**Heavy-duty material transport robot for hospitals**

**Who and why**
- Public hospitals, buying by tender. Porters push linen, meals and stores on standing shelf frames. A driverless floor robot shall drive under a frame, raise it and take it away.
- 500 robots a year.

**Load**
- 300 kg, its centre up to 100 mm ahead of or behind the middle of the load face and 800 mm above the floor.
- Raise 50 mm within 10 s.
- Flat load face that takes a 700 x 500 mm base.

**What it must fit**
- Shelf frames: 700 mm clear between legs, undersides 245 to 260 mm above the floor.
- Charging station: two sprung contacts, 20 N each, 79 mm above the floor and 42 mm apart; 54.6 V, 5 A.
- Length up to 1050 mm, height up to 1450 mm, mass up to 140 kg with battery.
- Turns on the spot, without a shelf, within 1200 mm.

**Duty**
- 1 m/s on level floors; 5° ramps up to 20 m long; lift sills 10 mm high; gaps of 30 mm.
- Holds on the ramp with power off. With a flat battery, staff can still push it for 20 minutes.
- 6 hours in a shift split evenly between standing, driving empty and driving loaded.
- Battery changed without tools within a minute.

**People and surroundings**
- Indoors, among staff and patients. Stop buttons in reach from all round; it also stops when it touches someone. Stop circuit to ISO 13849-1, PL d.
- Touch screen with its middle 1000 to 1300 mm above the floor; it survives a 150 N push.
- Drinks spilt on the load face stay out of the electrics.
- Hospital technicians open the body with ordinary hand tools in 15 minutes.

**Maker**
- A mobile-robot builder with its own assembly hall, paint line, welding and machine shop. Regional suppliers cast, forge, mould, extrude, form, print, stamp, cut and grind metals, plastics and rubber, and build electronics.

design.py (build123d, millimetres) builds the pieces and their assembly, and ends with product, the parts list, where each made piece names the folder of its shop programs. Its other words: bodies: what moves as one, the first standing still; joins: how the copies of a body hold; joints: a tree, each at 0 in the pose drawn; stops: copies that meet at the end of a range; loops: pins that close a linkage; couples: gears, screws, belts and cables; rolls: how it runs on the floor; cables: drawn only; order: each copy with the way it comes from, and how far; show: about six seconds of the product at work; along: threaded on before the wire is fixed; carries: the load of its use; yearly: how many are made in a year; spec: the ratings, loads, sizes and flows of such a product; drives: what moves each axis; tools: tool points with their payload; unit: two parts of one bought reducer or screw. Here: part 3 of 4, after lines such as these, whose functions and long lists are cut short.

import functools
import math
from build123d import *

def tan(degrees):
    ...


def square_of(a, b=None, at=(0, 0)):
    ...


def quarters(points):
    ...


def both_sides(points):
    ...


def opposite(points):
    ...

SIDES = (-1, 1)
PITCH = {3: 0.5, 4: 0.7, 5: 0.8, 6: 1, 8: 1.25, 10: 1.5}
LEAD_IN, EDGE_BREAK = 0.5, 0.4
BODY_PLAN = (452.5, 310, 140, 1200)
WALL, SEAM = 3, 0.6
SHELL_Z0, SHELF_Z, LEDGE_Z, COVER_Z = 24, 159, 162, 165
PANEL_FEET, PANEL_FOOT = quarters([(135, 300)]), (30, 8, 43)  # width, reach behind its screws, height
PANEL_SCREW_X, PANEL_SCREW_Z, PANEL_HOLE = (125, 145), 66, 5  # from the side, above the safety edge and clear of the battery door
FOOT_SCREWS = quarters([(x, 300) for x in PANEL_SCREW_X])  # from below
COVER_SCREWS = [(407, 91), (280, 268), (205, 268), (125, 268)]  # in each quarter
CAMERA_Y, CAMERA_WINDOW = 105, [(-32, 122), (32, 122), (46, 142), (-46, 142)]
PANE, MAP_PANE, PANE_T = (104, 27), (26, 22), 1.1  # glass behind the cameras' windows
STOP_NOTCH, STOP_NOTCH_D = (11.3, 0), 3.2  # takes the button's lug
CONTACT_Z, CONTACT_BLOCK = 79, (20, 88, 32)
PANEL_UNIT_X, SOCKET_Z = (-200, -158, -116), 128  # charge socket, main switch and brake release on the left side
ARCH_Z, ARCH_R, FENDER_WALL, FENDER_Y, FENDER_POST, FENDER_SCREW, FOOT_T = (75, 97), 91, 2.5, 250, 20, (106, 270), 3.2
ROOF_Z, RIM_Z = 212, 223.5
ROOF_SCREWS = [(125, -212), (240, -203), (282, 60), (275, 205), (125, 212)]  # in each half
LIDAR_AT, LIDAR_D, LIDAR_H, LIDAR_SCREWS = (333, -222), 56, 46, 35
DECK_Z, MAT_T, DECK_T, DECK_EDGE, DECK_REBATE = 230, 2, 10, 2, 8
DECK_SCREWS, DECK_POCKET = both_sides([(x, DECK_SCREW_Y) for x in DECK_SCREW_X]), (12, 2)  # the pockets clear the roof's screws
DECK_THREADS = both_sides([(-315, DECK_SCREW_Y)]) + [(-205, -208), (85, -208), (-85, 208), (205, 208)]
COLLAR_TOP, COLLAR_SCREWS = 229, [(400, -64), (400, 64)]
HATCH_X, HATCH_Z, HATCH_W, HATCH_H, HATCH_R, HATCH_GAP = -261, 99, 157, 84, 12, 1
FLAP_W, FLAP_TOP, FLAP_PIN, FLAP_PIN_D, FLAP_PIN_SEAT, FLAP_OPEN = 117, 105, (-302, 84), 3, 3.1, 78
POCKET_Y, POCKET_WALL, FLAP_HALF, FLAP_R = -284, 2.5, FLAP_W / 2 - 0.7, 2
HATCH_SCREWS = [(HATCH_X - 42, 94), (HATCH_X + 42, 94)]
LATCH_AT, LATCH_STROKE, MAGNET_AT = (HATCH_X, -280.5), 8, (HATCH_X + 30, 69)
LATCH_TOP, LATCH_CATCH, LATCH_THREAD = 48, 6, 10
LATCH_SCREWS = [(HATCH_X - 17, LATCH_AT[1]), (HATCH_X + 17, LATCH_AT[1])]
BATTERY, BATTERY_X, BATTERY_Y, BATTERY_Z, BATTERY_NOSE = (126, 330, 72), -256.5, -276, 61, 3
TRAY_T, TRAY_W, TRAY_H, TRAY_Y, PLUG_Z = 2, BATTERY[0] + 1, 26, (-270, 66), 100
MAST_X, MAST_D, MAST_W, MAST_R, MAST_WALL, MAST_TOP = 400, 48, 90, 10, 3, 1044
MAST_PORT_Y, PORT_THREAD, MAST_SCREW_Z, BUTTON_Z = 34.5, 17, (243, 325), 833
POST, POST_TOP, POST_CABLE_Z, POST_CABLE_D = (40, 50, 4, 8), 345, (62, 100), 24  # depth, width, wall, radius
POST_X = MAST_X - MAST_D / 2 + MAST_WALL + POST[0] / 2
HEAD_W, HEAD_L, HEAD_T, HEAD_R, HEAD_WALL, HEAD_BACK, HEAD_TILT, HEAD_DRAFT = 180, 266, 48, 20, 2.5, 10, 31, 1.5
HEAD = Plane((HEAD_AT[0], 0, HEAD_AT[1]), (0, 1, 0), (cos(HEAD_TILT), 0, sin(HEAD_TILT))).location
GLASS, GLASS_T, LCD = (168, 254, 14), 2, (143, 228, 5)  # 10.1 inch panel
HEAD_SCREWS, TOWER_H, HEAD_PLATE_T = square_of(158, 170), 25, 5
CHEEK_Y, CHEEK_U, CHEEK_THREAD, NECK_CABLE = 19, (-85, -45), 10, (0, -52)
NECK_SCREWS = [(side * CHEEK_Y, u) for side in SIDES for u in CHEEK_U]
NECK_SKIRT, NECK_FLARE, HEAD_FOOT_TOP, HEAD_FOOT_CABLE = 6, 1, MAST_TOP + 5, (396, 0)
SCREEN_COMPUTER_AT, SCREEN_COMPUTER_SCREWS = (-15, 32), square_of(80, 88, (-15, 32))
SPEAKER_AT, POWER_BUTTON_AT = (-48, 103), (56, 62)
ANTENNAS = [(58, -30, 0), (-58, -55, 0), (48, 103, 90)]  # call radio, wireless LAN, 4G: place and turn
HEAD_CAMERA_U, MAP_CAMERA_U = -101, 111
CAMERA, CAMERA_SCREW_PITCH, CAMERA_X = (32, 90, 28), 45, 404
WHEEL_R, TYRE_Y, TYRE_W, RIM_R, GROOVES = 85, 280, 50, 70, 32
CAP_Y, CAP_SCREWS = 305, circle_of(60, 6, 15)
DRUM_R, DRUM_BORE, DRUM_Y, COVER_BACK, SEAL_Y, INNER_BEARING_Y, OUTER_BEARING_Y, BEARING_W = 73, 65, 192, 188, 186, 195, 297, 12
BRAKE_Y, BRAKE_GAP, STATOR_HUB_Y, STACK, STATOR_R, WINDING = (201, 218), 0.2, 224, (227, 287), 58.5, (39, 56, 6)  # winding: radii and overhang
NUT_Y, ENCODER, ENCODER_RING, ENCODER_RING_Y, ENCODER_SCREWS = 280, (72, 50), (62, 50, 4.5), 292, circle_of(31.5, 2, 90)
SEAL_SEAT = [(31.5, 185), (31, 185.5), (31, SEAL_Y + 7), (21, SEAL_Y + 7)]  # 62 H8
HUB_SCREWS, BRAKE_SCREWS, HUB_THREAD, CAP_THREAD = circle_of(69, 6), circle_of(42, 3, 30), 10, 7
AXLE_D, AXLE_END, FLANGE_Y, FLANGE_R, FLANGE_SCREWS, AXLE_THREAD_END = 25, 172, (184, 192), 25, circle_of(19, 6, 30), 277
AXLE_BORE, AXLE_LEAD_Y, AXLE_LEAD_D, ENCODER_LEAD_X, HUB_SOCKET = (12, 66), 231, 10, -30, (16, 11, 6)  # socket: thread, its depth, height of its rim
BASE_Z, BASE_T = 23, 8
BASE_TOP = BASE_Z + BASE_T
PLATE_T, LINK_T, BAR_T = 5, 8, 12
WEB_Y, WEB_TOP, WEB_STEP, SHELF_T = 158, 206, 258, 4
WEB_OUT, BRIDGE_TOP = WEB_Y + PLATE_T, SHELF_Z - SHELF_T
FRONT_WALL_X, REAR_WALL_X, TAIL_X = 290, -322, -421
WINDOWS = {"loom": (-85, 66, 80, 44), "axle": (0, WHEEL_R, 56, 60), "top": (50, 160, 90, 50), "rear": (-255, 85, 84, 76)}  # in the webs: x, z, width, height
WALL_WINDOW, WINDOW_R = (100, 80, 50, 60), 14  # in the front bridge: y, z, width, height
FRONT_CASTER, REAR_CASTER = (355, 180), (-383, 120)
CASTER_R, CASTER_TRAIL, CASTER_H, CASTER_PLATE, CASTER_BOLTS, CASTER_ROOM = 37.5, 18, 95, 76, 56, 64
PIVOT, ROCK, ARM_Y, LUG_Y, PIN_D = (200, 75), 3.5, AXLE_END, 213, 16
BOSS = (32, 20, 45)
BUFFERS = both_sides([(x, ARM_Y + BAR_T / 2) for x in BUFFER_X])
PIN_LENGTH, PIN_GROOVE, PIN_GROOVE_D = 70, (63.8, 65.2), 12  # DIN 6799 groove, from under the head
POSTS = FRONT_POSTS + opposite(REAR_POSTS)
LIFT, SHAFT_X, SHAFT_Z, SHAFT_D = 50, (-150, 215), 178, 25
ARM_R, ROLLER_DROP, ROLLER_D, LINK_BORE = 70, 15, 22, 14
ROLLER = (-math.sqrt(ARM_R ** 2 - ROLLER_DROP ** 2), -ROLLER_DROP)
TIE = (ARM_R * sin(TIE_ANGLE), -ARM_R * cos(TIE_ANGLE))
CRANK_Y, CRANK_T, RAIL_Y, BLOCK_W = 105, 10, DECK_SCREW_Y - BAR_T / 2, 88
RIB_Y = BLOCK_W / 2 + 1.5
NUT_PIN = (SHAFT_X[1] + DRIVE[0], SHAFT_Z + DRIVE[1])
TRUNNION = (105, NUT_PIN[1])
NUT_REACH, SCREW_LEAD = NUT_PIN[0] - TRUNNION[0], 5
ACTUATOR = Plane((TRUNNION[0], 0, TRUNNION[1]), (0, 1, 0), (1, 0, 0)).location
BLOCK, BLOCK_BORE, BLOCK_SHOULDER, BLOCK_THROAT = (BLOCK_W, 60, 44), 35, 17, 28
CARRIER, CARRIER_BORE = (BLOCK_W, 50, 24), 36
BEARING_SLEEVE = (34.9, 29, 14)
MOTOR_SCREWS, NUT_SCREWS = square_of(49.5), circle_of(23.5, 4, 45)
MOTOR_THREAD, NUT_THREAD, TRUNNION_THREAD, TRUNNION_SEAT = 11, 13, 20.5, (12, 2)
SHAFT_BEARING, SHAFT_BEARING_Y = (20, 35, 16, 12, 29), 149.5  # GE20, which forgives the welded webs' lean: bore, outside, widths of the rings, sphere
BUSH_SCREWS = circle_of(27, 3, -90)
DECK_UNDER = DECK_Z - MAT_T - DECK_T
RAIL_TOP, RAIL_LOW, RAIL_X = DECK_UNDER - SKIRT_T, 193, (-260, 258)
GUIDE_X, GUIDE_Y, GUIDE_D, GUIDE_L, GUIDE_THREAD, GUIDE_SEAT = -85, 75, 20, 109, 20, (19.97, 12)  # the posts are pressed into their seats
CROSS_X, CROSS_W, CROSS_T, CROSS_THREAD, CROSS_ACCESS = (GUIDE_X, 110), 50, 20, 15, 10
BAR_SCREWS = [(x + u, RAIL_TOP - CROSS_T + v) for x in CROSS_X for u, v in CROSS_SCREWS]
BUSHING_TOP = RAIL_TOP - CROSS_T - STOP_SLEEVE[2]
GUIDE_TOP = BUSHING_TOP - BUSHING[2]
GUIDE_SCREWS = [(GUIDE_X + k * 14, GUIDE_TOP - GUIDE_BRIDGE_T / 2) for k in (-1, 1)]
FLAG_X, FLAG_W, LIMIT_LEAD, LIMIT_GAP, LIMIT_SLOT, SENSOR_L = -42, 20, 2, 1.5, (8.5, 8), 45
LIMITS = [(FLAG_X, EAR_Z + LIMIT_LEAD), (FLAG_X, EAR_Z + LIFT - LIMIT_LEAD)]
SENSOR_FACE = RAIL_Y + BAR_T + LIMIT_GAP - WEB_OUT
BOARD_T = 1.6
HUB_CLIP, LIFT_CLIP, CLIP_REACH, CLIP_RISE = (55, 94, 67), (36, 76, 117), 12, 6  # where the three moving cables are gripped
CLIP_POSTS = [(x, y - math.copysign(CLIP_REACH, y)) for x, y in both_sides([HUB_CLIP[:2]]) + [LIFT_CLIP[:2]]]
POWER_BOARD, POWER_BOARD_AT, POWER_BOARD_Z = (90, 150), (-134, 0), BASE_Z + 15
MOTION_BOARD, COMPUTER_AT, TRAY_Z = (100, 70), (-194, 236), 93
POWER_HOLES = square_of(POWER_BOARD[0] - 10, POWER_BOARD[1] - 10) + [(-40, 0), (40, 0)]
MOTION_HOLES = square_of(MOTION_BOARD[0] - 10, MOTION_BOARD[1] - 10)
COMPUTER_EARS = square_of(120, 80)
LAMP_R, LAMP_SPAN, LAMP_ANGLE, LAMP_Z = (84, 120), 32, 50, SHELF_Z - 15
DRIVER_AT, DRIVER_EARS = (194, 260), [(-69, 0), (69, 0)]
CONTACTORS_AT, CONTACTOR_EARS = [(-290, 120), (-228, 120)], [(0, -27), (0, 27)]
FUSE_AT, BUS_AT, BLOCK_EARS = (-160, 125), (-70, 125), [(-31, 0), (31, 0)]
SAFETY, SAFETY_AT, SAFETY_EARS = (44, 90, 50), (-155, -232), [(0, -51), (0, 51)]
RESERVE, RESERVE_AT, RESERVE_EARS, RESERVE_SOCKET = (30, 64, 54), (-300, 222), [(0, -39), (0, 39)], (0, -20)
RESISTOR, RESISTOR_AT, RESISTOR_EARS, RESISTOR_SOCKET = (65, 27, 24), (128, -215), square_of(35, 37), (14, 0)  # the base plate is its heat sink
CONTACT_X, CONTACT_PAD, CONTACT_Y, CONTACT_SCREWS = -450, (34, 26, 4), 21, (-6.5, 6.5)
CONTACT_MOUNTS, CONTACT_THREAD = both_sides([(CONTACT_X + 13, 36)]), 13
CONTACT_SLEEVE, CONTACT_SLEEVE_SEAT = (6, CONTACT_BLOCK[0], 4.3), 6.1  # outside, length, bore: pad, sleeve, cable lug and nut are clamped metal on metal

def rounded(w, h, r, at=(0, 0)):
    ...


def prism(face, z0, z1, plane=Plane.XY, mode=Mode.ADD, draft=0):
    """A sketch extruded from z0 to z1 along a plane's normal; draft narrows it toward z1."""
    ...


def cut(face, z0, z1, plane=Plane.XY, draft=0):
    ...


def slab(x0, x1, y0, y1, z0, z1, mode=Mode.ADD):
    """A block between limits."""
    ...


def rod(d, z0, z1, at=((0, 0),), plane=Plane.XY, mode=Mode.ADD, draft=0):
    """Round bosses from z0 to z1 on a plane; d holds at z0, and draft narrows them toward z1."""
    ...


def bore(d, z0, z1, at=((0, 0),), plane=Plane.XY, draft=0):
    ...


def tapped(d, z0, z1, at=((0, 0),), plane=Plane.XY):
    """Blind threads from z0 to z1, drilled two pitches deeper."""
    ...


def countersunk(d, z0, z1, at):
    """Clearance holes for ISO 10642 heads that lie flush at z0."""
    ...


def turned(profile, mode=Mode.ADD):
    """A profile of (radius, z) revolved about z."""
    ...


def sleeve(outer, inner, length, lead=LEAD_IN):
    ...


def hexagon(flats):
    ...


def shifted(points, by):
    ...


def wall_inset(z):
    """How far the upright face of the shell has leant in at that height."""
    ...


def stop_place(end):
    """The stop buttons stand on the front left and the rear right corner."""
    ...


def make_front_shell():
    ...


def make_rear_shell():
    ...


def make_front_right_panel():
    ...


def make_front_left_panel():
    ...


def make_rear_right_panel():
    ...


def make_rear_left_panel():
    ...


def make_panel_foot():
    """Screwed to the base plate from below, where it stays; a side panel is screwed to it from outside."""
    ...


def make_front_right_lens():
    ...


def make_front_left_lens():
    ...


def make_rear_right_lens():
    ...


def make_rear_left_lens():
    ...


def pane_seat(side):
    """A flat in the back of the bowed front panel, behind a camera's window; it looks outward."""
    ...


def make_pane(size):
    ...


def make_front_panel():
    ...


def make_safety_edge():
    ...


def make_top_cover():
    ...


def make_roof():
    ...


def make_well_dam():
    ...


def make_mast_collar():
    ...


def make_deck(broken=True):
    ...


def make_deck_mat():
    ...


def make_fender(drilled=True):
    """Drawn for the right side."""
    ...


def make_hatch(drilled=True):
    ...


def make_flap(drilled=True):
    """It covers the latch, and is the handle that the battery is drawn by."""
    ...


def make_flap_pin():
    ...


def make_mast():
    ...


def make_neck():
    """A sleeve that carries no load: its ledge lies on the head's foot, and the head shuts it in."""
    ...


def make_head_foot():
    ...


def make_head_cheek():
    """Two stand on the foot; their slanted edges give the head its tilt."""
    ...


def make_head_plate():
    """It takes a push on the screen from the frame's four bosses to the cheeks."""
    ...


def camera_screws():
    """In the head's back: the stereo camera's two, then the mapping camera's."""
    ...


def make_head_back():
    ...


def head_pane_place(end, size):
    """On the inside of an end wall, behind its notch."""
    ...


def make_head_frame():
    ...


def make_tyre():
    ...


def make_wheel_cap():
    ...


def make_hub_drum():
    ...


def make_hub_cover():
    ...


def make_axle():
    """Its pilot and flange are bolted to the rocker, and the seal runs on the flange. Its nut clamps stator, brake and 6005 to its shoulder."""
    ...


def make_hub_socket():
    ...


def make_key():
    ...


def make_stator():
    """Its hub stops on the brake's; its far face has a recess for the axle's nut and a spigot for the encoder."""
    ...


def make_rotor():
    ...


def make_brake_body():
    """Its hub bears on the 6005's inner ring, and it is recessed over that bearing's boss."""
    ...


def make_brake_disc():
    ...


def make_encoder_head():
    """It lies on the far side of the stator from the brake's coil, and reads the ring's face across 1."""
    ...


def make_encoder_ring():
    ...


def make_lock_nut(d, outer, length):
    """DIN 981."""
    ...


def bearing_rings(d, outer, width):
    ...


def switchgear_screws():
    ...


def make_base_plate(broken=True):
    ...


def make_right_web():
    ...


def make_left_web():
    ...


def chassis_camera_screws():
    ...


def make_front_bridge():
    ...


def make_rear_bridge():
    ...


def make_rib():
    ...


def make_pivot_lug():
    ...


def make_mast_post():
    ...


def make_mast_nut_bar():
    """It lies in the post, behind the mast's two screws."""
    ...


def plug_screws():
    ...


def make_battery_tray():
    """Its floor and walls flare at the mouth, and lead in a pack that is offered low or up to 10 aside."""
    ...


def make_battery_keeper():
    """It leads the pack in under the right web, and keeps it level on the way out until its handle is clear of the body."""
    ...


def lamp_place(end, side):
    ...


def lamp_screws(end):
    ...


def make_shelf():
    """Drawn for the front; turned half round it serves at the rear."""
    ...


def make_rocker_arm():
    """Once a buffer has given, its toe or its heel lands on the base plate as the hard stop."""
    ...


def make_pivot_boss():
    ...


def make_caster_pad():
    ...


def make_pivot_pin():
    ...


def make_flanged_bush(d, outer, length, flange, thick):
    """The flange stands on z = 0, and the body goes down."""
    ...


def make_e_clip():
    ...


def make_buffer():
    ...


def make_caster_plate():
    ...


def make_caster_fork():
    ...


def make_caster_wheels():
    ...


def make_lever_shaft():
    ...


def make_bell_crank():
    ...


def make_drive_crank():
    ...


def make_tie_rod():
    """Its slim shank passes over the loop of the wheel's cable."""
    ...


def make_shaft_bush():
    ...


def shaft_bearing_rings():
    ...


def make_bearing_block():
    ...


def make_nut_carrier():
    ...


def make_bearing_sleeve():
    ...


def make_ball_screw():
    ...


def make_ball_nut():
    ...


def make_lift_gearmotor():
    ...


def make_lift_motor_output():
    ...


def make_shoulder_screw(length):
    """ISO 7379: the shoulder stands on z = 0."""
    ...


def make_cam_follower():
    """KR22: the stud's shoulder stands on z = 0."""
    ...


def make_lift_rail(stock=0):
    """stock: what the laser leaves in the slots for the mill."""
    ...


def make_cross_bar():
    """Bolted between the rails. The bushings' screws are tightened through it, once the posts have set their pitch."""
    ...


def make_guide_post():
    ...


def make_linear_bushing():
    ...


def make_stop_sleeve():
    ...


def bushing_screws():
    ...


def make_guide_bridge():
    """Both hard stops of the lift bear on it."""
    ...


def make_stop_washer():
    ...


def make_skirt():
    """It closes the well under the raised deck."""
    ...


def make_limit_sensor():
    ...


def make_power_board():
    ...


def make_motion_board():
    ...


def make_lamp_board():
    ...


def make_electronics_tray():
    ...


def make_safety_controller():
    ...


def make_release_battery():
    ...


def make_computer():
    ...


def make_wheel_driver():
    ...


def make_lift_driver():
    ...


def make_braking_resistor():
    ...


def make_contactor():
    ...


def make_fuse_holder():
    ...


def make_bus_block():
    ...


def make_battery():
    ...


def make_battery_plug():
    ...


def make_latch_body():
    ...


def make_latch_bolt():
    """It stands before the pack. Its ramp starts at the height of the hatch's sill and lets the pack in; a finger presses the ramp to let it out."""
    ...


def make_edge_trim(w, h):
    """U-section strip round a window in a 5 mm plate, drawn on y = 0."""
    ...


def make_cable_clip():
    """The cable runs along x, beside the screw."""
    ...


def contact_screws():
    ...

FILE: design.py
def make_contact_block():
    depth, w, h = CONTACT_BLOCK
    with BuildPart() as block:
        slab(CONTACT_X, CONTACT_X + depth, -w / 2, w / 2, CONTACT_Z - h / 2, CONTACT_Z + h / 2)
        bore(CONTACT_SLEEVE_SEAT, CONTACT_X, CONTACT_X + depth, contact_screws(), Plane.YZ)
        bore(CONTACT_SLEEVE_SEAT + 2 * LEAD_IN, CONTACT_X, CONTACT_X + LEAD_IN, contact_screws(), Plane.YZ, draft=45)
        tapped(4, CONTACT_Z + h / 2, CONTACT_Z + h / 2 - CONTACT_THREAD, CONTACT_MOUNTS)
    return block.part


def make_charging_contact():
    w, h, t = CONTACT_PAD
    with BuildPart() as pad:
        prism(rounded(w, h, 3), 0, t)
        countersunk(4, t, 0, [(0, v) for v in CONTACT_SCREWS])
    return pad.part


def make_lidar():
    r = LIDAR_D / 2
    with BuildPart() as lidar:
        turned([(0, 0), (r, 0), (r, 20), (r - 2, 21), (r - 3.5, 38), (r - 2, 38), (r - 2, LIDAR_H, 3), (0, LIDAR_H)])
        bore(3, 0, 7, square_of(LIDAR_SCREWS))
    return lidar.part


def make_stereo_camera():
    """It looks along +x, and hangs by two threads under z = 0."""
    depth, w, h = CAMERA
    with BuildPart() as camera:
        prism(rounded(w, h, 6, (0, -h / 2)), -6, depth - 6, Plane.YZ)
        bore(10, depth - 7, depth - 6, [(y, -h / 2) for y in (-25, 0, 25)], Plane.YZ)
        bore(3, 0, -7, both_sides([(0, CAMERA_SCREW_PITCH / 2)]))
    return camera.part


def make_mapping_camera():
    with BuildPart() as camera:
        slab(-15, 15, -8, 12, 0, 20)
        rod(14, -12, -17, [(0, 10)], Plane.XZ)
        bore(3, 0, 7, [(s * 10, 0) for s in SIDES])
    return camera.part


def make_display():
    seat = HEAD_T - GLASS_T
    with BuildPart() as display:
        prism(rounded(*GLASS), seat, HEAD_T)
        prism(rounded(*LCD[:2], 1), seat - LCD[2], seat)
    return display.part


def make_screen_computer():
    with BuildPart() as computer:
        prism(rounded(88, 96, 3), 0, BOARD_T)
        slab(-22, 22, -20, 24, BOARD_T, 12)
        slab(-30, 30, -46, -34, BOARD_T, 9)
        bore(3.2, 0, BOARD_T, shifted(SCREEN_COMPUTER_SCREWS, opposite([SCREEN_COMPUTER_AT])[0]))
    return computer.part


def make_speaker():
    with BuildPart() as speaker:
        turned([(0, 4), (15, 0), (18, 0), (18, 3), (11, 8), (11, 14), (0, 14)])
    return speaker.part


def make_antenna():
    with BuildPart() as antenna:
        prism(rounded(16, 60, 2), 0, 1)
    return antenna.part


def make_power_button():
    with BuildPart() as button:
        prism(rounded(15, 29, 3), -2, 0)
        prism(rounded(12, 26, 2), 0, 14)
    return button.part


def make_corner_stop():
    with BuildPart() as stop:
        turned([(0, -32), (10, -32), (10, -12), (11, -12), (11, 0.4), (14, 0.4), (14, 4), (10, 4), (10, 7), (15, 7), (15, 19, 4), (0, 20)])
        rod(STOP_NOTCH_D - 0.3, 0.4, -WALL, [STOP_NOTCH])
    return stop.part


def make_mast_stop():
    with BuildPart() as stop:
        turned([(0, -18), (7, -18), (7, -6), (8, -6), (8, 0), (10, 0), (10, 3), (8, 3), (8, 9), (14, 9), (14, 20, 4), (0, 21)])
    return stop.part


def make_lift_button():
    with BuildPart() as button:
        turned([(0, -14), (7, -14), (7, -6), (8, -6), (8, 0), (26, 0), (26, 4, 2), (20, 4), (20, 3), (19, 3), (19, 5, 1), (0, 5)])
    return button.part


def make_panel_unit(recess):
    """A 16 mm panel part: a socket if it has a recess, else a switch."""
    with BuildPart() as unit:
        turned([(0, -22), (7, -22), (7, -10), (8, -10), (8, 0), (10, 0), (10, 2, 0.5), (6.5, 2), (6.5, 2 - recess), (0, 2 - recess)])
    return unit.part


# ================================================================ fasteners
HEADS = {"ISO4762": {3: (5.5, 3, 2.5), 4: (7, 4, 3), 5: (8.5, 5, 4), 6: (10, 6, 5), 8: (13, 8, 6)},
         "ISO7380": {3: (5.7, 1.65, 2), 4: (7.6, 2.2, 2.5), 5: (9.5, 2.75, 3), 6: (10.5, 3.3, 4), 8: (14, 4.4, 5)},
         "ISO10642": {4: (8.96, 2.48, 2.5), 6: (13.44, 3.72, 4), 8: (17.92, 4.96, 5)},
         "TAPPING": {2.9: (5.5, 2.4, 2)}}


@functools.cache
def make_screw(name):
    kind, size = name.split()
    d, length = map(float, size.lstrip("M").split("x"))
    across_head, high, key = HEADS[kind][d]
    r, top = across_head / 2, 0 if kind == "ISO10642" else high
    head = {"ISO4762": [(d / 2, 0), (r, 0), (r, high - 0.1 * d), (r - 0.1 * d, high)], "ISO10642": [(d / 2, -high), (r, 0)]}.get(kind, [(d / 2, 0), (r, 0), (r, 0.2 * high), (0.8 * r, 0.65 * high), (0.5 * r, high)])
    with BuildPart() as screw:
        turned([(0, -length), (0.4 * d, -length), (d / 2, 0.1 * d - length), *head, (0, top)])
        cut(hexagon(key), top, top - 0.55 * high)
    return screw.part


def make_set_screw(d, length, key):
    with BuildPart() as screw:
        turned([(0, -length), (d / 2 - 0.6, -length), (d / 2, 0.6 - length), (d / 2, 0), (0, 0)])
        cut(hexagon(key), 0, -0.4 * length)
    return screw.part


def make_nut(d, flats, high):
    with BuildPart() as nut:
        prism(hexagon(flats), 0, high)
        bore(d, 0, high)
    return nut.part


def make_spacer(d, flats, length, stud):
    """A hexagon spacer with a stud below z = 0 and a thread in its top."""
    with BuildPart() as spacer:
        prism(hexagon(flats), 0, length)
        rod(d, -stud, 0)
        bore(d, length, length - 12)
    return spacer.part


def make_round(d, length, hole=0):
    """A dowel, magnet, washer or standoff, standing on z = 0."""
    with BuildPart() as part:
        rod(d, 0, length)
        if hole:
            bore(hole, 0, length)
    return part.part


# ================================================================ places
def seats(points, z, plane=Plane.XY, flip=False):
    """Places on a plane, looking along its normal or against it."""
    return [plane.location * Pos(u, v, z) * Rot(180 * flip, 0, 0) for u, v in points]


def outward(points, y, flip=False):
    """Places (x, z) at y from the middle, right side first, looking outward."""
    return [Plane((x, side * y, z), (1, 0, 0), (0, -side if flip else side, 0)).location for side in SIDES for x, z in points]


def beside(points, y, thick):
    """Places (x, z) for a plate whose inner face lies y from the middle, right side first."""
    return [Pos(x, -y if side < 0 else y + thick, z) for side in SIDES for x, z in points]


HERE, HALF_TURN = Location(), Rot(0, 0, 180)
AXLES = outward([(0, WHEEL_R)], 0)
CASTERS = both_sides([FRONT_CASTER]) + both_sides([REAR_CASTER])
SHAFTS = [(x, SHAFT_Z) for x in SHAFT_X]
TIE_PINS, ROLLERS = shifted(SHAFTS, TIE), shifted(SHAFTS, ROLLER)
GUIDES = both_sides([(GUIDE_X, GUIDE_Y)])
GUIDE_FOOT = RAIL_TOP - CROSS_T + GUIDE_SEAT[1] - GUIDE_L
LAMPS = [lamp_place(end, side) for end in (1, -1) for side in SIDES]
LIDARS = [LIDAR_AT] + opposite([LIDAR_AT])
ALL_ROOF_SCREWS = ROOF_SCREWS + opposite(ROOF_SCREWS)
STOPS = [stop_place(end).location for end in (1, -1)]
IN_HEAD, HEAD_FLOOR = Plane(HEAD), HEAD_WALL - HEAD_BACK
PANEL_UNITS = [Plane((x, BODY_PLAN[1] - wall_inset(SOCKET_Z) + 0.25, SOCKET_Z), (1, 0, 0), (0, 1, 0)).location for x in PANEL_UNIT_X]
MOTION_Z = TRAY_Z + 8
GROMMETS = seats([(0, z) for z in POST_CABLE_Z], POST_X - POST[0] / 2, Plane.YZ, True) + seats([HEAD_FOOT_CABLE], MAST_TOP, flip=True)
CLIPS = [Location((x, y, clip[2] - CLIP_RISE), 180 * (y < 0)) for (x, y), clip in zip(CLIP_POSTS, (HUB_CLIP, HUB_CLIP, LIFT_CLIP))]

if __name__ == "__main__":
    def copies(piece, places):
        return [place * piece for place in places]

    def screws(name, places):
        return copies(make_screw(name), places)

    def on_axles(y=0):
        return [axle * Pos(0, 0, y) for axle in AXLES]

    def round_axles(points, y, flip=False):
        return [place for axle in AXLES for place in seats(points, y, Plane(axle), flip)]

    inner_6004, outer_6004 = bearing_rings(20, 42, BEARING_W)
    inner_6005, outer_6005 = bearing_rings(AXLE_D, 47, BEARING_W)
    inner_ge20, outer_ge20 = shaft_bearing_rings()
    inner_7202, outer_7202 = bearing_rings(15, 35, 11)
    screw_bearings = [ACTUATOR * Pos(0, 0, BLOCK_SHOULDER - 11 * k) for k in (1, 2)]
    link_bush, nut_place = make_flanged_bush(12, LINK_BORE, LINK_T, 20, 1), ACTUATOR * Pos(0, 0, NUT_REACH)
    assembly = Compound(children=[
        HERE * make_base_plate(),  # Base plate-1
        Pos(0, -WEB_Y, 0) * make_right_web(),  # Right web-1
        Pos(0, WEB_OUT, 0) * make_left_web(),  # Left web-1
        HERE * make_front_bridge(),  # Front bridge-1
        HERE * make_rear_bridge(),  # Rear bridge-1
        *copies(make_rib(), beside([(0, 0)], RIB_Y, LINK_T)),  # Rib
        *copies(make_pivot_lug(), beside([(0, 0)], LUG_Y, LINK_T)),  # Pivot lug
        HERE * make_mast_post(),  # Mast post-1
        HERE * make_mast_nut_bar(),  # Mast nut bar-1
        HERE * make_battery_tray(),  # Battery tray-1
        HERE * make_battery_keeper(),  # Battery keeper-1
        *copies(make_shelf(), [HERE, HALF_TURN]),  # Shelf
        *copies(make_spacer(5, 8, BRIDGE_TOP - BASE_TOP, BASE_T), seats(POSTS, BASE_TOP)),  # Shelf spacer
        *screws("ISO7380 M5x10", seats(POSTS, SHELF_Z)),  # Shelf screw

        *copies(make_caster_plate(), seats(CASTERS, 0)),  # Caster plate
        *copies(make_caster_fork(), seats(CASTERS, 0)),  # Caster fork
        *copies(make_caster_wheels(), [Pos(x - CASTER_TRAIL, y, CASTER_R) * Rot(90, 0, 0) for x, y in CASTERS]),  # Caster wheels
        *screws("ISO4762 M8x12", seats([p for at in CASTERS for p in square_of(CASTER_BOLTS, at=at)], CASTER_H - 4, flip=True)),  # Caster screw
        *copies(make_rocker_arm(), beside([(0, 0)], ARM_Y, BAR_T)),  # Rocker arm
        *copies(make_pivot_boss(), outward([PIVOT], WEB_OUT + 2.5)),  # Pivot boss
        *copies(make_caster_pad(), seats(CASTERS[:2], CASTER_H)),  # Caster pad
        *copies(make_flanged_bush(PIN_D + 0.02, BOSS[1], 14, 24, 2), outward([PIVOT], WEB_OUT + 2.5, True) + outward([PIVOT], LUG_Y - 2.5)),  # Pivot bush
        *copies(make_pivot_pin(), outward([PIVOT], LUG_Y + LINK_T)),  # Pivot pin
        *copies(make_e_clip(), outward([PIVOT], LUG_Y + LINK_T - PIN_GROOVE[1] + 0.05)),  # Pivot clip
        *copies(make_buffer(), seats(BUFFERS, BASE_TOP)),  # Buffer

        *copies(make_axle(), AXLES),  # Axle
        *copies(make_key(), AXLES),  # Key
        *copies(make_brake_body(), AXLES),  # Brake body
        *copies(make_brake_disc(), AXLES),  # Brake disc
        *copies(make_encoder_head(), on_axles(STACK[1])),  # Encoder head
        *screws("ISO7380 M3x6", round_axles(ENCODER_SCREWS, STACK[1] + BOARD_T)),  # Encoder screw
        *copies(make_encoder_ring(), on_axles(ENCODER_RING_Y)),  # Encoder ring
        *copies(make_stator(), AXLES),  # Stator
        *copies(make_rotor(), on_axles(STACK[0])),  # Rotor
        *copies(make_hub_drum(), AXLES),  # Hub drum
        *copies(make_hub_cover(), AXLES),  # Hub cover
        *copies(inner_6004, on_axles(OUTER_BEARING_Y)),  # Outer bearing inner ring
        *copies(outer_6004, on_axles(OUTER_BEARING_Y)),  # Outer bearing outer ring
        *copies(inner_6005, on_axles(INNER_BEARING_Y)),  # Inner bearing inner ring
        *copies(outer_6005, on_axles(INNER_BEARING_Y)),  # Inner bearing outer ring
        *copies(sleeve(2 * SEAL_SEAT[1][0], 2 * FLANGE_R, 7), on_axles(SEAL_Y)),  # Hub seal
        *copies(make_lock_nut(AXLE_D, 38, 7), on_axles(NUT_Y)),  # Axle nut
        *copies(make_hub_socket(), on_axles(AXLE_END)),  # Hub socket
        *screws("ISO4762 M6x20", round_axles(FLANGE_SCREWS, ARM_Y, True)),  # Flange screw
        *screws("ISO7380 M4x12", round_axles(HUB_SCREWS, COVER_BACK, True)),  # Hub screw
        *screws("ISO7380 M4x12", round_axles(BRAKE_SCREWS, COVER_BACK, True)),  # Brake screw
        *copies(make_tyre(), on_axles(TYRE_Y)),  # Tyre
        *copies(make_wheel_cap(), on_axles(CAP_Y)),  # Wheel cap
        *screws("ISO7380 M3x8", round_axles(CAP_SCREWS, CAP_Y + 2)),  # Cap screw

        ACTUATOR * make_bearing_block(),  # Bearing block-1
        *copies(inner_7202, screw_bearings),  # Screw bearing inner ring
        *copies(outer_7202, screw_bearings),  # Screw bearing outer ring

        ACTUATOR * Pos(0, 0, BLOCK_SHOULDER - 27) * make_lock_nut(15, 25, 5),  # Screw lock nut-1
        ACTUATOR * Pos(0, 0, BLOCK_SHOULDER - 22 - BEARING_SLEEVE[2]) * make_bearing_sleeve(),  # Bearing sleeve-1
        ACTUATOR * make_ball_screw(),  # Ball screw-1
        nut_place * make_ball_nut(),  # Ball nut-1
        nut_place * make_nut_carrier(),  # Nut carrier-1
        *screws("ISO4762 M6x20", seats(NUT_SCREWS, CARRIER[2] / 2 + 10, Plane(nut_place))),  # Ball nut screw
        ACTUATOR * make_lift_gearmotor(),  # Lift gearmotor-1
        ACTUATOR * make_lift_motor_output(),  # Lift motor output-1
        *screws("ISO4762 M5x16", seats(MOTOR_SCREWS, -BLOCK[2] / 2 - 8, Plane(ACTUATOR), True)),  # Motor screw
        *copies(link_bush, outward([TRUNNION], RIB_Y, True) + outward([NUT_PIN], RIB_Y, True) + outward(TIE_PINS, RAIL_Y - 0.5, True)),  # Link bush
        *copies(make_shoulder_screw(12), [place for at in (TRUNNION, NUT_PIN) for place in outward([at], BLOCK_W / 2 - TRUNNION_SEAT[1])]),  # Trunnion pin
        *copies(make_shoulder_screw(10), outward(TIE_PINS, CRANK_Y + CRANK_T)),  # Link pin
        *copies(make_nut(10, 16, 5), outward(TIE_PINS, CRANK_Y, True)),  # Link pin nut
        *copies(make_lever_shaft(), [Pos(x, 0, z) * Rot(90, 0, 0) for x, z in SHAFTS]),  # Lever shaft
        *copies(make_bell_crank(), beside(SHAFTS, CRANK_Y, CRANK_T)),  # Bell crank
        *copies(make_drive_crank(), beside(SHAFTS[1:], RIB_Y, LINK_T)),  # Drive crank
        *copies(make_tie_rod(), beside([(TIE[0], SHAFT_Z + TIE[1])], RAIL_Y - 0.5, LINK_T)),  # Tie rod
        *copies(make_shaft_bush(), [place * Rot(0, 0, 180 * (k > 1)) for k, place in enumerate(outward(SHAFTS, WEB_OUT))]),  # Shaft bush
        *copies(inner_ge20, outward(SHAFTS, SHAFT_BEARING_Y)),  # Shaft bearing inner ring
        *copies(outer_ge20, outward(SHAFTS, SHAFT_BEARING_Y)),  # Shaft bearing outer ring
        *screws("ISO7380 M5x10", outward([p for at in SHAFTS for p in shifted(BUSH_SCREWS, at)], WEB_OUT + 5)),  # Shaft bush screw
        *copies(make_cam_follower(), outward(ROLLERS, CRANK_Y + CRANK_T)),  # Cam follower
        *copies(make_round(20, 2, 10.5), outward(ROLLERS, CRANK_Y, True)),  # Cam follower washer
        *copies(make_nut(10, 16, 8.4), outward(ROLLERS, CRANK_Y - 2, True)),  # Cam follower nut
        HERE * make_guide_bridge(),  # Guide bridge-1
        *screws("ISO7380 M8x16", outward(GUIDE_SCREWS, WEB_OUT)),  # Guide bridge screw
        *copies(make_linear_bushing(), seats(GUIDES, GUIDE_TOP)),  # Linear bushing
        *screws("ISO4762 M5x16", seats(bushing_screws(), BUSHING_TOP)),  # Bushing screw
        *copies(make_guide_post(), seats(GUIDES, GUIDE_FOOT)),  # Guide post
        *copies(make_stop_sleeve(), seats(GUIDES, BUSHING_TOP)),  # Stop sleeve
        *copies(make_stop_washer(), seats(GUIDES, GUIDE_FOOT, flip=True)),  # Stop washer
        *screws("ISO4762 M8x20", seats(GUIDES, GUIDE_FOOT - PLATE_T, flip=True)),  # Stop screw
        *screws("ISO10642 M8x25", seats(GUIDES, RAIL_TOP)),  # Guide post screw
        *copies(make_lift_rail(), beside([(0, 0)], RAIL_Y, BAR_T)),  # Lift rail
        *copies(make_cross_bar(), seats([(x, 0) for x in CROSS_X], RAIL_TOP - CROSS_T)),  # Cross bar
        *screws("ISO4762 M8x25", outward(BAR_SCREWS, RAIL_Y + BAR_T)),  # Cross bar screw
        *copies(make_limit_sensor(), outward(LIMITS, WEB_OUT)[2:]),  # Limit sensor
        *copies(make_nut(8, 13, 4), outward(LIMITS, WEB_OUT)[2:] + outward(LIMITS, WEB_Y, True)[2:]),  # Sensor nut
        HERE * make_skirt(),  # Skirt-1
        Pos(0, 0, DECK_UNDER) * make_deck(),  # Deck-1
        *screws("ISO10642 M6x20", seats(DECK_SCREWS, DECK_Z - MAT_T)),  # Deck screw
        *copies(make_set_screw(8, 8, 4), seats(DECK_THREADS, DECK_Z - MAT_T)),  # Blanking screw
        Pos(0, 0, DECK_Z - MAT_T) * make_deck_mat(),  # Deck mat-1

        HERE * make_battery(),  # Battery-1
        HERE * make_battery_plug(),  # Battery plug-1
        *screws("ISO7380 M4x8", seats(plug_screws(), -TRAY_Y[1] - TRAY_T, Plane.XZ, True)),  # Plug screw
        Pos(*LATCH_AT) * make_latch_body(),  # Latch body-1
        Pos(*LATCH_AT) * make_latch_bolt(),  # Latch bolt-1
        *screws("ISO10642 M4x16", seats(LATCH_SCREWS, BASE_Z, flip=True)),  # Latch screw
        HERE * make_hatch(),  # Hatch-1
        *screws("ISO7380 M5x10", seats(HATCH_SCREWS, POCKET_WALL - BATTERY_Y, Plane.XZ)),  # Hatch screw
        HERE * make_flap(),  # Flap-1
        Plane.YZ.location * Pos(*FLAP_PIN, HATCH_X - FLAP_W / 2 - POCKET_WALL) * make_flap_pin(),  # Flap pin-1
        *copies(make_round(6, 3), seats([MAGNET_AT], -POCKET_Y, Plane.XZ, True) + seats([MAGNET_AT], -POCKET_Y, Plane.XZ)),  # Magnet

        *copies(make_contactor(), seats(CONTACTORS_AT, BASE_TOP)),  # Contactor
        Pos(*FUSE_AT, BASE_TOP) * make_fuse_holder(),  # Main fuse-1
        Pos(*BUS_AT, BASE_TOP) * make_bus_block(),  # Bus block-1
        Pos(*SAFETY_AT, BASE_TOP) * make_safety_controller(),  # Safety controller-1
        Pos(*RESERVE_AT, BASE_TOP) * make_release_battery(),  # Release battery-1
        *screws("ISO7380 M4x8", seats(switchgear_screws(), BASE_TOP + 2)),  # Switchgear screw
        *copies(make_round(4.2, POWER_BOARD_Z - BASE_Z, 3), seats(shifted(POWER_HOLES, POWER_BOARD_AT), BASE_Z)),  # Power board standoff
        Pos(*POWER_BOARD_AT, POWER_BOARD_Z) * make_power_board(),  # Power board-1
        *screws("ISO7380 M3x6", seats(shifted(POWER_HOLES, POWER_BOARD_AT), POWER_BOARD_Z + BOARD_T)),  # Power board screw
        Pos(DRIVER_AT[0], -DRIVER_AT[1], BASE_TOP) * make_wheel_driver(),  # Wheel driver-1
        Pos(*DRIVER_AT, BASE_TOP) * make_lift_driver(),  # Lift driver-1
        *screws("ISO7380 M4x8", seats(both_sides(shifted(DRIVER_EARS, DRIVER_AT)), BASE_TOP + 2)),  # Driver screw
        Pos(*RESISTOR_AT, BASE_TOP) * make_braking_resistor(),  # Braking resistor-1
        *screws("ISO7380 M4x8", seats(shifted(RESISTOR_EARS, RESISTOR_AT), BASE_TOP + 2)),  # Resistor screw
        Pos(*COMPUTER_AT, BASE_TOP) * make_computer(),  # Computer-1
        *copies(make_spacer(4, 7, TRAY_Z - BASE_TOP - 2, 6), seats(shifted(COMPUTER_EARS, COMPUTER_AT), BASE_TOP + 2)),  # Tray spacer
        Pos(*COMPUTER_AT, TRAY_Z) * make_electronics_tray(),  # Electronics tray-1
        *screws("ISO7380 M4x8", seats(shifted(COMPUTER_EARS, COMPUTER_AT), TRAY_Z + TRAY_T)),  # Tray screw
        *copies(make_round(4.2, 8, 3), seats(shifted(MOTION_HOLES, COMPUTER_AT), TRAY_Z)),  # Motion board standoff
        Pos(*COMPUTER_AT, MOTION_Z) * make_motion_board(),  # Motion board-1
        *screws("ISO7380 M3x6", seats(shifted(MOTION_HOLES, COMPUTER_AT), MOTION_Z + BOARD_T)),  # Motion board screw
        *copies(make_round(4.2, SHELF_Z - LAMP_Z, 3), seats(lamp_screws(1) + lamp_screws(-1), SHELF_Z, flip=True)),  # Lamp standoff
        *copies(make_lamp_board(), LAMPS),  # Lamp board
        *screws("ISO7380 M3x6", seats(lamp_screws(1) + lamp_screws(-1), LAMP_Z - BOARD_T, flip=True)),  # Lamp screw
        *copies(make_lidar(), seats(LIDARS, SHELF_Z)),  # Lidar
        *screws("ISO7380 M3x8", seats([p for at in LIDARS for p in square_of(LIDAR_SCREWS, at=at)], BRIDGE_TOP, flip=True)),  # Lidar screw
        *copies(make_stereo_camera(), seats(both_sides([(CAMERA_X, CAMERA_Y)]), BRIDGE_TOP - PLATE_T) + [HEAD * Pos(0, HEAD_CAMERA_U) * Rot(0, 0, -90) * Rot(180, 0, 0)]),  # Stereo camera
        *screws("ISO7380 M3x10", seats(chassis_camera_screws(), BRIDGE_TOP)),  # Camera screw
        HERE * make_contact_block(),  # Contact block-1
        *copies(make_round(*CONTACT_SLEEVE), seats(contact_screws(), CONTACT_X, Plane.YZ)),  # Contact sleeve
        *copies(make_charging_contact(), seats([(s * CONTACT_Y, CONTACT_Z) for s in SIDES], CONTACT_X, Plane.YZ, True)),  # Charging contact
        *screws("ISO10642 M4x30", seats(contact_screws(), CONTACT_X - CONTACT_PAD[2], Plane.YZ, True)),  # Contact screw
        *copies(make_nut(4, 7, 3.2), seats(contact_screws(), CONTACT_X + CONTACT_BLOCK[0], Plane.YZ)),  # Contact nut
        *screws("ISO7380 M4x16", seats(CONTACT_MOUNTS, CASTER_H + LINK_T)),  # Contact block screw

        *copies(make_edge_trim(*WINDOWS["loom"][2:]), beside([WINDOWS["loom"][:2]], WEB_Y, PLATE_T)),  # Loom window trim
        *copies(make_edge_trim(*WINDOWS["axle"][2:]), beside([WINDOWS["axle"][:2]], WEB_Y, PLATE_T)),  # Axle window trim
        *copies(make_edge_trim(*WINDOWS["top"][2:]), beside([WINDOWS["top"][:2]], WEB_Y, PLATE_T)),  # Top window trim
        beside([WINDOWS["rear"][:2]], WEB_Y, PLATE_T)[1] * make_edge_trim(*WINDOWS["rear"][2:]),  # Rear window trim-1
        *copies(make_edge_trim(*WALL_WINDOW[2:]), [Location((FRONT_WALL_X, s * WALL_WINDOW[0], WALL_WINDOW[1]), 90) for s in SIDES]),  # Front window trim
        *copies(make_flanged_bush(20, POST_CABLE_D, 6, 27, 1.5), GROMMETS),  # Grommet
        *copies(make_spacer(4, 7, HUB_CLIP[2] - CLIP_RISE - BASE_TOP, 6), seats(CLIP_POSTS[:2], BASE_TOP)),  # Short clip post
        Pos(*CLIP_POSTS[2], BASE_TOP) * make_spacer(4, 7, LIFT_CLIP[2] - CLIP_RISE - BASE_TOP, 6),  # Tall clip post-1
        *copies(make_cable_clip(), CLIPS),  # Cable clip
        *screws("ISO7380 M4x8", [clip * Pos(0, 0, 1.5) for clip in CLIPS]),  # Clip screw

        HERE * make_front_shell(),  # Front shell-1
        HERE * make_rear_shell(),  # Rear shell-1
        HERE * make_front_right_panel(),  # Front right panel-1
        HERE * make_front_left_panel(),  # Front left panel-1
        HERE * make_rear_right_panel(),  # Rear right panel-1
        HERE * make_rear_left_panel(),  # Rear left panel-1
        *copies(make_panel_foot(), [Location((x, y, BASE_TOP), 180 * (y < 0)) for x, y in PANEL_FEET]),  # Panel foot
        *screws("ISO10642 M4x16", seats(FOOT_SCREWS, BASE_Z, flip=True)),  # Panel foot screw
        *screws("ISO7380 M4x10", outward([(s * x, PANEL_SCREW_Z) for s in SIDES for x in PANEL_SCREW_X], BODY_PLAN[1] - wall_inset(PANEL_SCREW_Z) + 0.1)),  # Panel screw
        HERE * make_front_right_lens(),  # Front right lens-1
        HERE * make_front_left_lens(),  # Front left lens-1
        HERE * make_rear_right_lens(),  # Rear right lens-1
        HERE * make_rear_left_lens(),  # Rear left lens-1
        HERE * make_front_panel(),  # Front panel-1
        *copies(make_pane(PANE), [pane_seat(side).location for side in SIDES] + [head_pane_place(-1, PANE)]),  # Camera pane
        *copies(make_corner_stop(), STOPS),  # Corner stop button
        *copies(make_lock_nut(22, 29, 5), [stop * Pos(0, 0, -9.05) for stop in STOPS]),  # Stop button nut
        PANEL_UNITS[0] * make_panel_unit(9),  # Charge socket-1
        PANEL_UNITS[1] * make_panel_unit(-2),  # Main switch-1
        PANEL_UNITS[2] * make_panel_unit(-2),  # Release switch-1
        *copies(make_nut(16, 19, 3), [unit * Pos(0, 0, -6.55) for unit in PANEL_UNITS]),  # Panel nut
        *copies(make_safety_edge(), [HERE, HALF_TURN]),  # Safety edge
        *copies(make_fender(), [HERE, HALF_TURN]),  # Fender
        *screws("ISO7380 M4x8", seats(quarters([FENDER_SCREW]), BASE_TOP + FOOT_T - (BODY_PLAN[1] - FENDER_SCREW[1] - 2) * tan(1))),  # Fender screw
        HERE * make_top_cover(),  # Top cover-1
        *screws("ISO7380 M4x10", seats(quarters(COVER_SCREWS), COVER_Z)),  # Cover screw
        *copies(make_spacer(4, 7, ROOF_Z - WALL - SHELF_Z, 6), seats(ALL_ROOF_SCREWS, SHELF_Z)),  # Roof spacer
        HERE * make_roof(),  # Roof-1
        *screws("ISO7380 M4x12", seats(ALL_ROOF_SCREWS, ROOF_Z + WALL)),  # Roof screw
        Pos(0, 0, ROOF_Z + WALL) * make_well_dam(),  # Well dam-1
        HERE * make_mast_collar(),  # Mast collar-1
        *screws("TAPPING 2.9x9.5", seats(COLLAR_SCREWS, ROOF_Z, flip=True)),  # Collar screw

        HERE * make_mast(),  # Mast-1
        *screws("ISO7380 M8x16", seats([(0, z) for z in MAST_SCREW_Z], MAST_X - MAST_D / 2, Plane.YZ, True)),  # Mast screw
        Plane.YZ.location * Pos(0, BUTTON_Z, MAST_X + MAST_D / 2) * make_mast_stop(),  # Mast stop button-1
        Plane.YZ.location * Pos(0, BUTTON_Z, MAST_X - MAST_D / 2) * Rot(180, 0, 0) * make_lift_button(),  # Lift button-1
        HERE * make_neck(),  # Neck-1
        HERE * make_head_foot(),  # Head foot-1
        *copies(make_head_cheek(), [Pos(0, side * CHEEK_Y) for side in SIDES]),  # Head cheek
        *screws("ISO7380 M6x20", seats(both_sides([(MAST_X, MAST_PORT_Y)]), HEAD_FOOT_TOP)),  # Bracket screw
        HEAD * make_head_back(),  # Head back-1
        *copies(make_spacer(5, 8, HEAD_BACK + TOWER_H, 8), seats(NECK_SCREWS, -HEAD_BACK, IN_HEAD)),  # Head spacer
        HEAD * Pos(0, 0, TOWER_H) * make_head_plate(),  # Head plate-1
        *screws("ISO7380 M5x12", seats(NECK_SCREWS, TOWER_H + HEAD_PLATE_T, IN_HEAD)),  # Head plate screw
        HEAD * Pos(0, MAP_CAMERA_U) * make_mapping_camera(),  # Mapping camera-1
        *screws("ISO7380 M3x8", seats(camera_screws(), -HEAD_WALL, IN_HEAD, True)),  # Head camera screw
        HEAD * Pos(*SCREEN_COMPUTER_AT, 2) * make_screen_computer(),  # Screen computer-1
        *screws("TAPPING 2.9x9.5", seats(SCREEN_COMPUTER_SCREWS, 2 + BOARD_T, IN_HEAD)),  # Screen computer screw
        HEAD * Pos(*SPEAKER_AT, HEAD_FLOOR) * make_speaker(),  # Speaker-1
        *copies(make_antenna(), [HEAD * Location((u, v, HEAD_FLOOR), turn) for u, v, turn in ANTENNAS]),  # Antenna
        HEAD * Pos(*POWER_BUTTON_AT, -HEAD_BACK) * make_power_button(),  # Power button-1
        HEAD * make_head_frame(),  # Head frame-1
        HEAD * make_display(),  # Display-1
        head_pane_place(1, MAP_PANE) * make_pane(MAP_PANE),  # Mapping pane-1
        *screws("TAPPING 2.9x16", seats(HEAD_SCREWS, TOWER_H - HEAD_WALL, IN_HEAD, True)),  # Head screw
    ])


# ================================================================ product
def some(name, *numbers):
    return [f"{name}-{n}" for n in numbers]


def run(name, count, group=0):
    """The group-th run of count copies."""
    return some(name, *range(group * count + 1, (group + 1) * count + 1))


def made(material, finish, *names):
    return {name: {"folder": name.lower().replace(" ", "_"), "material": material, "finish": finish} for name in names}


def standard(size, *names):
    return {name: {"bought": size} for name in names}


def unit(what, grams, finish="black plastic", material="steel", **more):
    return {"bought": what, "grams": grams, "finish": finish, "material": material, **more}


def male(d, z0, z1, pitch=None):
    return [{"male": True, "d": d, "pitch": pitch or PITCH[d], "from": [0, 0, z0], "to": [0, 0, z1]}]


def female(d, z0, z1, at=((0, 0),), plane=Plane.XY, pitch=None):
    point = lambda u, v, z: list(plane.from_local_coords((u, v, z)))
    return [{"male": False, "d": d, "pitch": pitch or PITCH[d], "from": point(u, v, z0), "to": point(u, v, z1)} for u, v in at]


def spacer(d, length, stud, grams):
    return unit(f"hexagon spacer M{d} x {length}, male-female", grams, "zinc steel", threads=male(d, 0, -stud) + female(d, length, length - 12))


SILVER, DARK, BLACK, FRAME_COAT = "#c6c8ce paint", "#34363b paint", "#151618 plastic", "#2c2e32 paint"
HUB_MOTOR = "frameless outer-rotor motor 130 x 60, 27 slots, 30 poles, 48 V 250 W, 18 N m rated at 7 A, 45 N m peak at 18 A"
WHEEL_BRAKE = "spring-applied brake 124 x 23, 24 V 15 W, 22 N m"
WHEEL_ENCODER = "magnetic ring encoder 62, read on its face, 5 V, 4096 counts"
CASTER = "twin-wheel swivel caster 75 mm, polyurethane, 150 kg"
GEARMOTOR = "brushless servo motor 48 V 150 W, geared 20:1, hollow output, with encoder and power-off brake"
BALL_SCREW = "ball screw SFU2005-3, ends machined"
SCREW_BEARING = "angular-contact bearing 7202 BEP"
SHAFT_BALL = "spherical plain bearing GE20 C, 20 x 35 x 16"
LATCH = "spring bolt latch, 8 mm stroke"
EDGE_TRIM = "edge trim for 5 mm plate, cut to length"

PIECES = {
    **made("mild steel S235", FRAME_COAT, "Base plate", "Right web", "Left web", "Front bridge", "Rear bridge", "Rib", "Pivot lug", "Mast post", "Mast nut bar", "Battery tray",
           "Battery keeper", "Rocker arm", "Pivot boss", "Caster pad", "Head foot", "Head cheek"),
    **made("structural steel S355", "zinc steel", "Lever shaft", "Bell crank", "Drive crank", "Tie rod", "Cross bar", "Guide bridge", "Stop washer"),
    **made("alloy steel 42CrMo4", "zinc steel", "Lift rail"),  # bought at 30 HRC: the rollers press its slots with 550 MPa. It is neither welded nor pickled.
    **made("alloy steel 42CrMo4", "blackened steel", "Axle", "Pivot pin"),
    **made("stainless steel 303", "stainless steel", "Bearing sleeve"),
    **made("stainless steel 304", "stainless steel", "Flap pin"),
    **made("hardened shaft steel", "chrome", "Guide post"),
    **made("copper", "nickel", "Charging contact"),
    **made("aluminium 6061-T6", "black anodised aluminium", "Hub drum", "Hub cover", "Deck"),
    **made("aluminium 6061-T6", "aluminium", "Bearing block", "Nut carrier", "Shaft bush", "Panel foot"),
    **made("aluminium 5052-H32", "aluminium", "Shelf", "Electronics tray", "Head plate"),
    **made("aluminium 5052-H32", FRAME_COAT, "Skirt"),
    **made("aluminium 6063-T6", DARK, "Mast"),
    **made("acetal (POM)", BLACK, "Stop sleeve", "Contact block"),
    **made("rubber NR", "black rubber", "Tyre"),
    **made("rubber EPDM", "#36383c rubber", "Deck mat"),
    **made("ABS", SILVER, "Front shell", "Rear shell", "Front right panel", "Front left panel", "Rear right panel", "Rear left panel", "Hatch", "Flap", "Wheel cap", "Roof", "Mast collar", "Head frame"),
    **made("ABS", "#3a3d42 plastic", "Front panel", "Neck", "Head back"),
    **made("ABS", "#23252a plastic", "Top cover"),
    **made("ABS", BLACK, "Fender"),
    **made("PC", "#4cc8ff plastic", "Front right lens", "Front left lens", "Rear right lens", "Rear left lens"),
    **made("FR4", "green", "Power board", "Motion board", "Lamp board"),

    "Stator": unit(HUB_MOTOR, 3800, "copper", threads=female(3, STACK[1], STACK[1] - 7, ENCODER_SCREWS)),
    "Rotor": unit(HUB_MOTOR, 1040, "steel"),
    "Brake body": unit(WHEEL_BRAKE, 1150, "blackened steel"),
    "Brake disc": unit(WHEEL_BRAKE, 300, "steel", threads=female(4, INNER_BEARING_Y, BRAKE_Y[0] - BRAKE_GAP, BRAKE_SCREWS)),
    "Encoder head": unit(WHEEL_ENCODER, 8, "green plastic", "FR4"),
    "Encoder ring": unit(WHEEL_ENCODER, 30, "blackened steel"),
    **standard("BEARING 6004", "Outer bearing inner ring", "Outer bearing outer ring"),
    **standard("BEARING 6005", "Inner bearing inner ring", "Inner bearing outer ring"),
    "Hub seal": unit("radial shaft seal DIN 3760 50 x 62 x 7", 14, "black rubber", "rubber NBR"),
    "Key": unit("parallel key DIN 6885 A 8 x 7 x 63", 27, "steel"),
    "Hub socket": unit("keyed hybrid motor socket M16 x 1, three poles of 60 V 20 A and eight for signals", 15, "nickel", "zinc", threads=male(HUB_SOCKET[0], 0, HUB_SOCKET[1] - 1, 1)),
    "Axle nut": unit("self-locking slotted nut M25 x 1.5, 38 x 7", 28, "steel", threads=female(25, 0, 7, pitch=1.5)),
    "Caster plate": unit(CASTER, 230, "zinc steel"),
    "Caster fork": unit(CASTER, 330, "zinc steel"),
    "Caster wheels": unit(CASTER, 300, "#4a4c50 rubber", "TPU"),
    "Pivot bush": unit("sintered bronze flanged bush 16 x 20 x 16", 13, "bronze", "sintered bronze"),
    "Link bush": unit("flanged plain bush 12 x 14 x 9", 4, "bronze", "sintered bronze"),
    "Buffer": unit("rubber buffer 20 x 10, stud M6 x 8", 10, "black rubber", "rubber NR", threads=male(6, 0, -BASE_T)),
    "Lift gearmotor": unit(GEARMOTOR, 2200, "black paint"),
    "Lift motor output": unit(GEARMOTOR, 60, "steel"),
    "Ball screw": unit(BALL_SCREW, 440, "steel", threads=male(15, -12, -4, 1)),
    "Ball nut": unit(BALL_SCREW, 310, "steel"),
    "Screw bearing inner ring": unit(SCREW_BEARING, 15, "steel"),
    "Screw bearing outer ring": unit(SCREW_BEARING, 30, "steel"),
    "Shaft bearing inner ring": unit(SHAFT_BALL, 33, "steel"),
    "Shaft bearing outer ring": unit(SHAFT_BALL, 32, "steel"),
    "Screw lock nut": unit("self-locking slotted nut M15 x 1, 25 x 5", 10, "steel", threads=female(15, 0, 5, pitch=1)),
    "Trunnion pin": unit("shoulder screw ISO 7379, 12 x 12, M10", 35, "blackened steel", threads=male(10, 0, -16)),
    "Link pin": unit("shoulder screw ISO 7379, 12 x 10, M10", 33, "blackened steel", threads=male(10, 0, -16)),
    "Cam follower": unit("cam follower KR22 PP, stud M10 x 1", 45, "steel", threads=male(10, -11, -23, 1)),
    "Linear bushing": unit("flanged plain bush 20 x 32 x 42, graphite-plugged bronze", 230, "bronze", "phosphor bronze"),
    "Limit sensor": unit("inductive sensor M8 x 1, 45 long, angled lead, 24 V, 3 mm", 15, "nickel", "brass", threads=male(8, SENSOR_FACE + SENSOR_L, SENSOR_FACE, 1)),
    "Battery": unit("lithium-ion battery pack 48 V 15 Ah, 13 cells in series, with protection board, thermistor, charge switch and CAN port", 4600, material="PC-ABS V0",
                    threads=female(5, -BATTERY_Y, -BATTERY_Y - 12, HATCH_SCREWS, Plane.XZ)),
    "Battery plug": unit("floating blind-mate battery connector 60 V 60 A, with three signal pins and terminal covers", 50, material="PBT-GF30 V0",
                         threads=female(4, -TRAY_Y[1], 9 - TRAY_Y[1], plug_screws(), Plane.XZ)),
    "Latch body": unit(LATCH, 70, material="zinc", threads=female(4, BASE_TOP, BASE_TOP + LATCH_THREAD, shifted(LATCH_SCREWS, opposite([LATCH_AT])[0]))),
    "Latch bolt": unit(LATCH, 30, "zinc steel"),
    "Contactor": unit("DC contactor 60 V 50 A, with mirror contact and terminal covers, economised coil 24 V 1.7 W", 180, material="PBT-GF30 V0"),
    "Main fuse": unit("MIDI fuse 58 V 40 A in its covered holder, with a branch outlet fused 10 A", 60, material="PBT-GF30 V0"),
    "Bus block": unit("covered two-pole distribution block 60 V 60 A, its outlets fused 30 A, 10 A and 1 A", 90, material="PBT-GF30 V0"),
    "Safety controller": unit("safety controller PL d, 24 V 3 W, with three two-channel stop inputs, two monitored 8k2 edge inputs and four tested outputs", 220, "#e0c020 plastic", "PC-ABS V0"),
    "Release battery": unit("back-up pack 24 V 0.8 Ah, lithium-ion, with its own charger, protection board and thermistor", 210, material="PC-ABS V0"),
    "Wheel driver": unit("two-channel servo driver 48 V, 10 A a channel, 20 A peak, CANopen, with braking chopper, brake outputs, a brake release input and two torque-off inputs", 480,
                         "black anodised aluminium", "aluminium"),
    "Lift driver": unit("servo driver 48 V 10 A, CANopen, with brake output and two torque-off inputs", 330, "black anodised aluminium", "aluminium"),
    "Braking resistor": unit("aluminium-housed braking resistor 6.8 ohm, rated 100 W", 120, "aluminium", "aluminium"),
    "Computer": unit("fanless navigation computer 24 V 25 W", 700, "aluminium", "aluminium"),
    "Lidar": unit("360 degree time-of-flight lidar 24 V 3 W", 130, material="PC", threads=female(3, 0, 7, square_of(LIDAR_SCREWS))),
    "Stereo camera": unit("stereo depth camera, USB 5 V 2 W", 85, material="aluminium", threads=female(3, 0, -7, both_sides([(0, CAMERA_SCREW_PITCH / 2)]))),
    "Mapping camera": unit("wide-angle mapping camera, USB 5 V 1 W", 20, material="aluminium", threads=female(3, 0, 7, [(s * 10, 0) for s in SIDES])),
    "Display": unit("10.1 inch touch display 1280 x 800, 12 V 4 W", 430, "#08090c plastic", "glass"),
    "Screen computer": unit("screen computer board 12 V 9 W, with wireless LAN, 4G and call radio", 90, "green plastic", "FR4"),
    "Speaker": unit("speaker 36 mm, 4 ohm 3 W", 25),
    "Antenna": unit("adhesive wideband antenna 700 MHz to 6 GHz", 3, material="PET"),
    "Camera pane": unit("cover glass 104 x 27 x 1.1", 8, "clear", "glass"),
    "Mapping pane": unit("cover glass 26 x 22 x 1.1", 2, "clear", "glass"),
    "Power button": unit("push button 12 x 26, 24 V 0.1 A, push-in", 6, "white plastic", "PC"),
    "Corner stop button": unit("emergency stop button 22 mm, two break contacts, 24 V 2 A", 40, "#a3141e plastic", "PA6", threads=male(22, 0, -12, 1)),
    "Stop button nut": unit("panel nut M22 x 1", 3, material="PA6", threads=female(22, 0, 5, pitch=1)),
    "Mast stop button": unit("emergency stop button M16 x 1, two break contacts, 24 V 2 A", 20, "#a3141e plastic", "PA6", threads=male(16, 0, -6, 1)),
    "Lift button": unit("palm button 52 mm, M16 x 1, 24 V 0.1 A", 25, "#24262b plastic", "PC", threads=male(16, 0, -6, 1)),
    "Charge socket": unit("charge socket GX16, two poles and a pilot, 60 V 7 A", 15, "nickel", "zinc", threads=male(16, 0, -10, 1)),
    "Main switch": unit("latching main switch 16 mm, 60 V 5 A", 15, "stainless steel", "stainless steel 304", threads=male(16, 0, -10, 1)),
    "Release switch": unit("latching brake release switch 16 mm, 24 V 3 A", 15, "stainless steel", "stainless steel 304", threads=male(16, 0, -10, 1)),
    "Panel nut": unit("panel nut M16 x 1", 3, "nickel", "brass", threads=female(16, 0, 3, pitch=1)),
    "Safety edge": unit("self-adhesive safety edge 20 x 7.5, 24 V, with 8k2 end resistor and M8 plug, trips at 20 to 150 N", 170, "black rubber", "TPE"),
    "Well dam": unit("self-adhesive rubber strip 6 x 2, cut to length", 25, "black rubber", "rubber EPDM"),
    "Shelf spacer": spacer(5, BRIDGE_TOP - BASE_TOP, BASE_T, 55),
    "Roof spacer": spacer(4, ROOF_Z - WALL - SHELF_Z, 6, 16),
    "Tray spacer": spacer(4, TRAY_Z - BASE_TOP - 2, 6, 19),
    "Head spacer": spacer(5, HEAD_BACK + TOWER_H, 8, 15),
    "Short clip post": spacer(4, HUB_CLIP[2] - CLIP_RISE - BASE_TOP, 6, 10),
    "Tall clip post": spacer(4, LIFT_CLIP[2] - CLIP_RISE - BASE_TOP, 6, 26),
    "Contact sleeve": unit("spacer sleeve 6 x 4.3 x 20, nickel-plated brass", 2.3, "nickel", "brass"),
    "Cable clip": unit("lined P-clip for 8 to 9 mm cable, hole M4", 4, "zinc steel"),
    "Grommet": unit("push-in cable bushing for a 24 mm hole", 2, material="PA6"),
    **{f"{name} window trim": unit(EDGE_TRIM, 6, "black rubber", "rubber EPDM") for name in ("Loom", "Axle", "Top", "Rear", "Front")},

    # Threads in metal that have no lock nut are set in medium threadlocker.
    **standard("ISO4762 M5x16", "Motor screw", "Bushing screw"),
    **standard("ISO4762 M6x20", "Ball nut screw", "Flange screw"),
    **standard("ISO4762 M8x12", "Caster screw"),
    **standard("ISO4762 M8x20", "Stop screw"),
    **standard("ISO4762 M8x25", "Cross bar screw"),
    "Blanking screw": {"bought": "ISO4026 M8x8", "finish": "blackened steel"},
    **standard("ISO7380 M3x6", "Power board screw", "Motion board screw", "Lamp screw", "Encoder screw"),
    **standard("ISO7380 M3x8", "Cap screw", "Lidar screw", "Head camera screw"),
    **standard("ISO7380 M3x10", "Camera screw"),
    **standard("ISO7380 M4x8", "Plug screw", "Tray screw", "Switchgear screw", "Driver screw", "Resistor screw", "Fender screw", "Clip screw"),
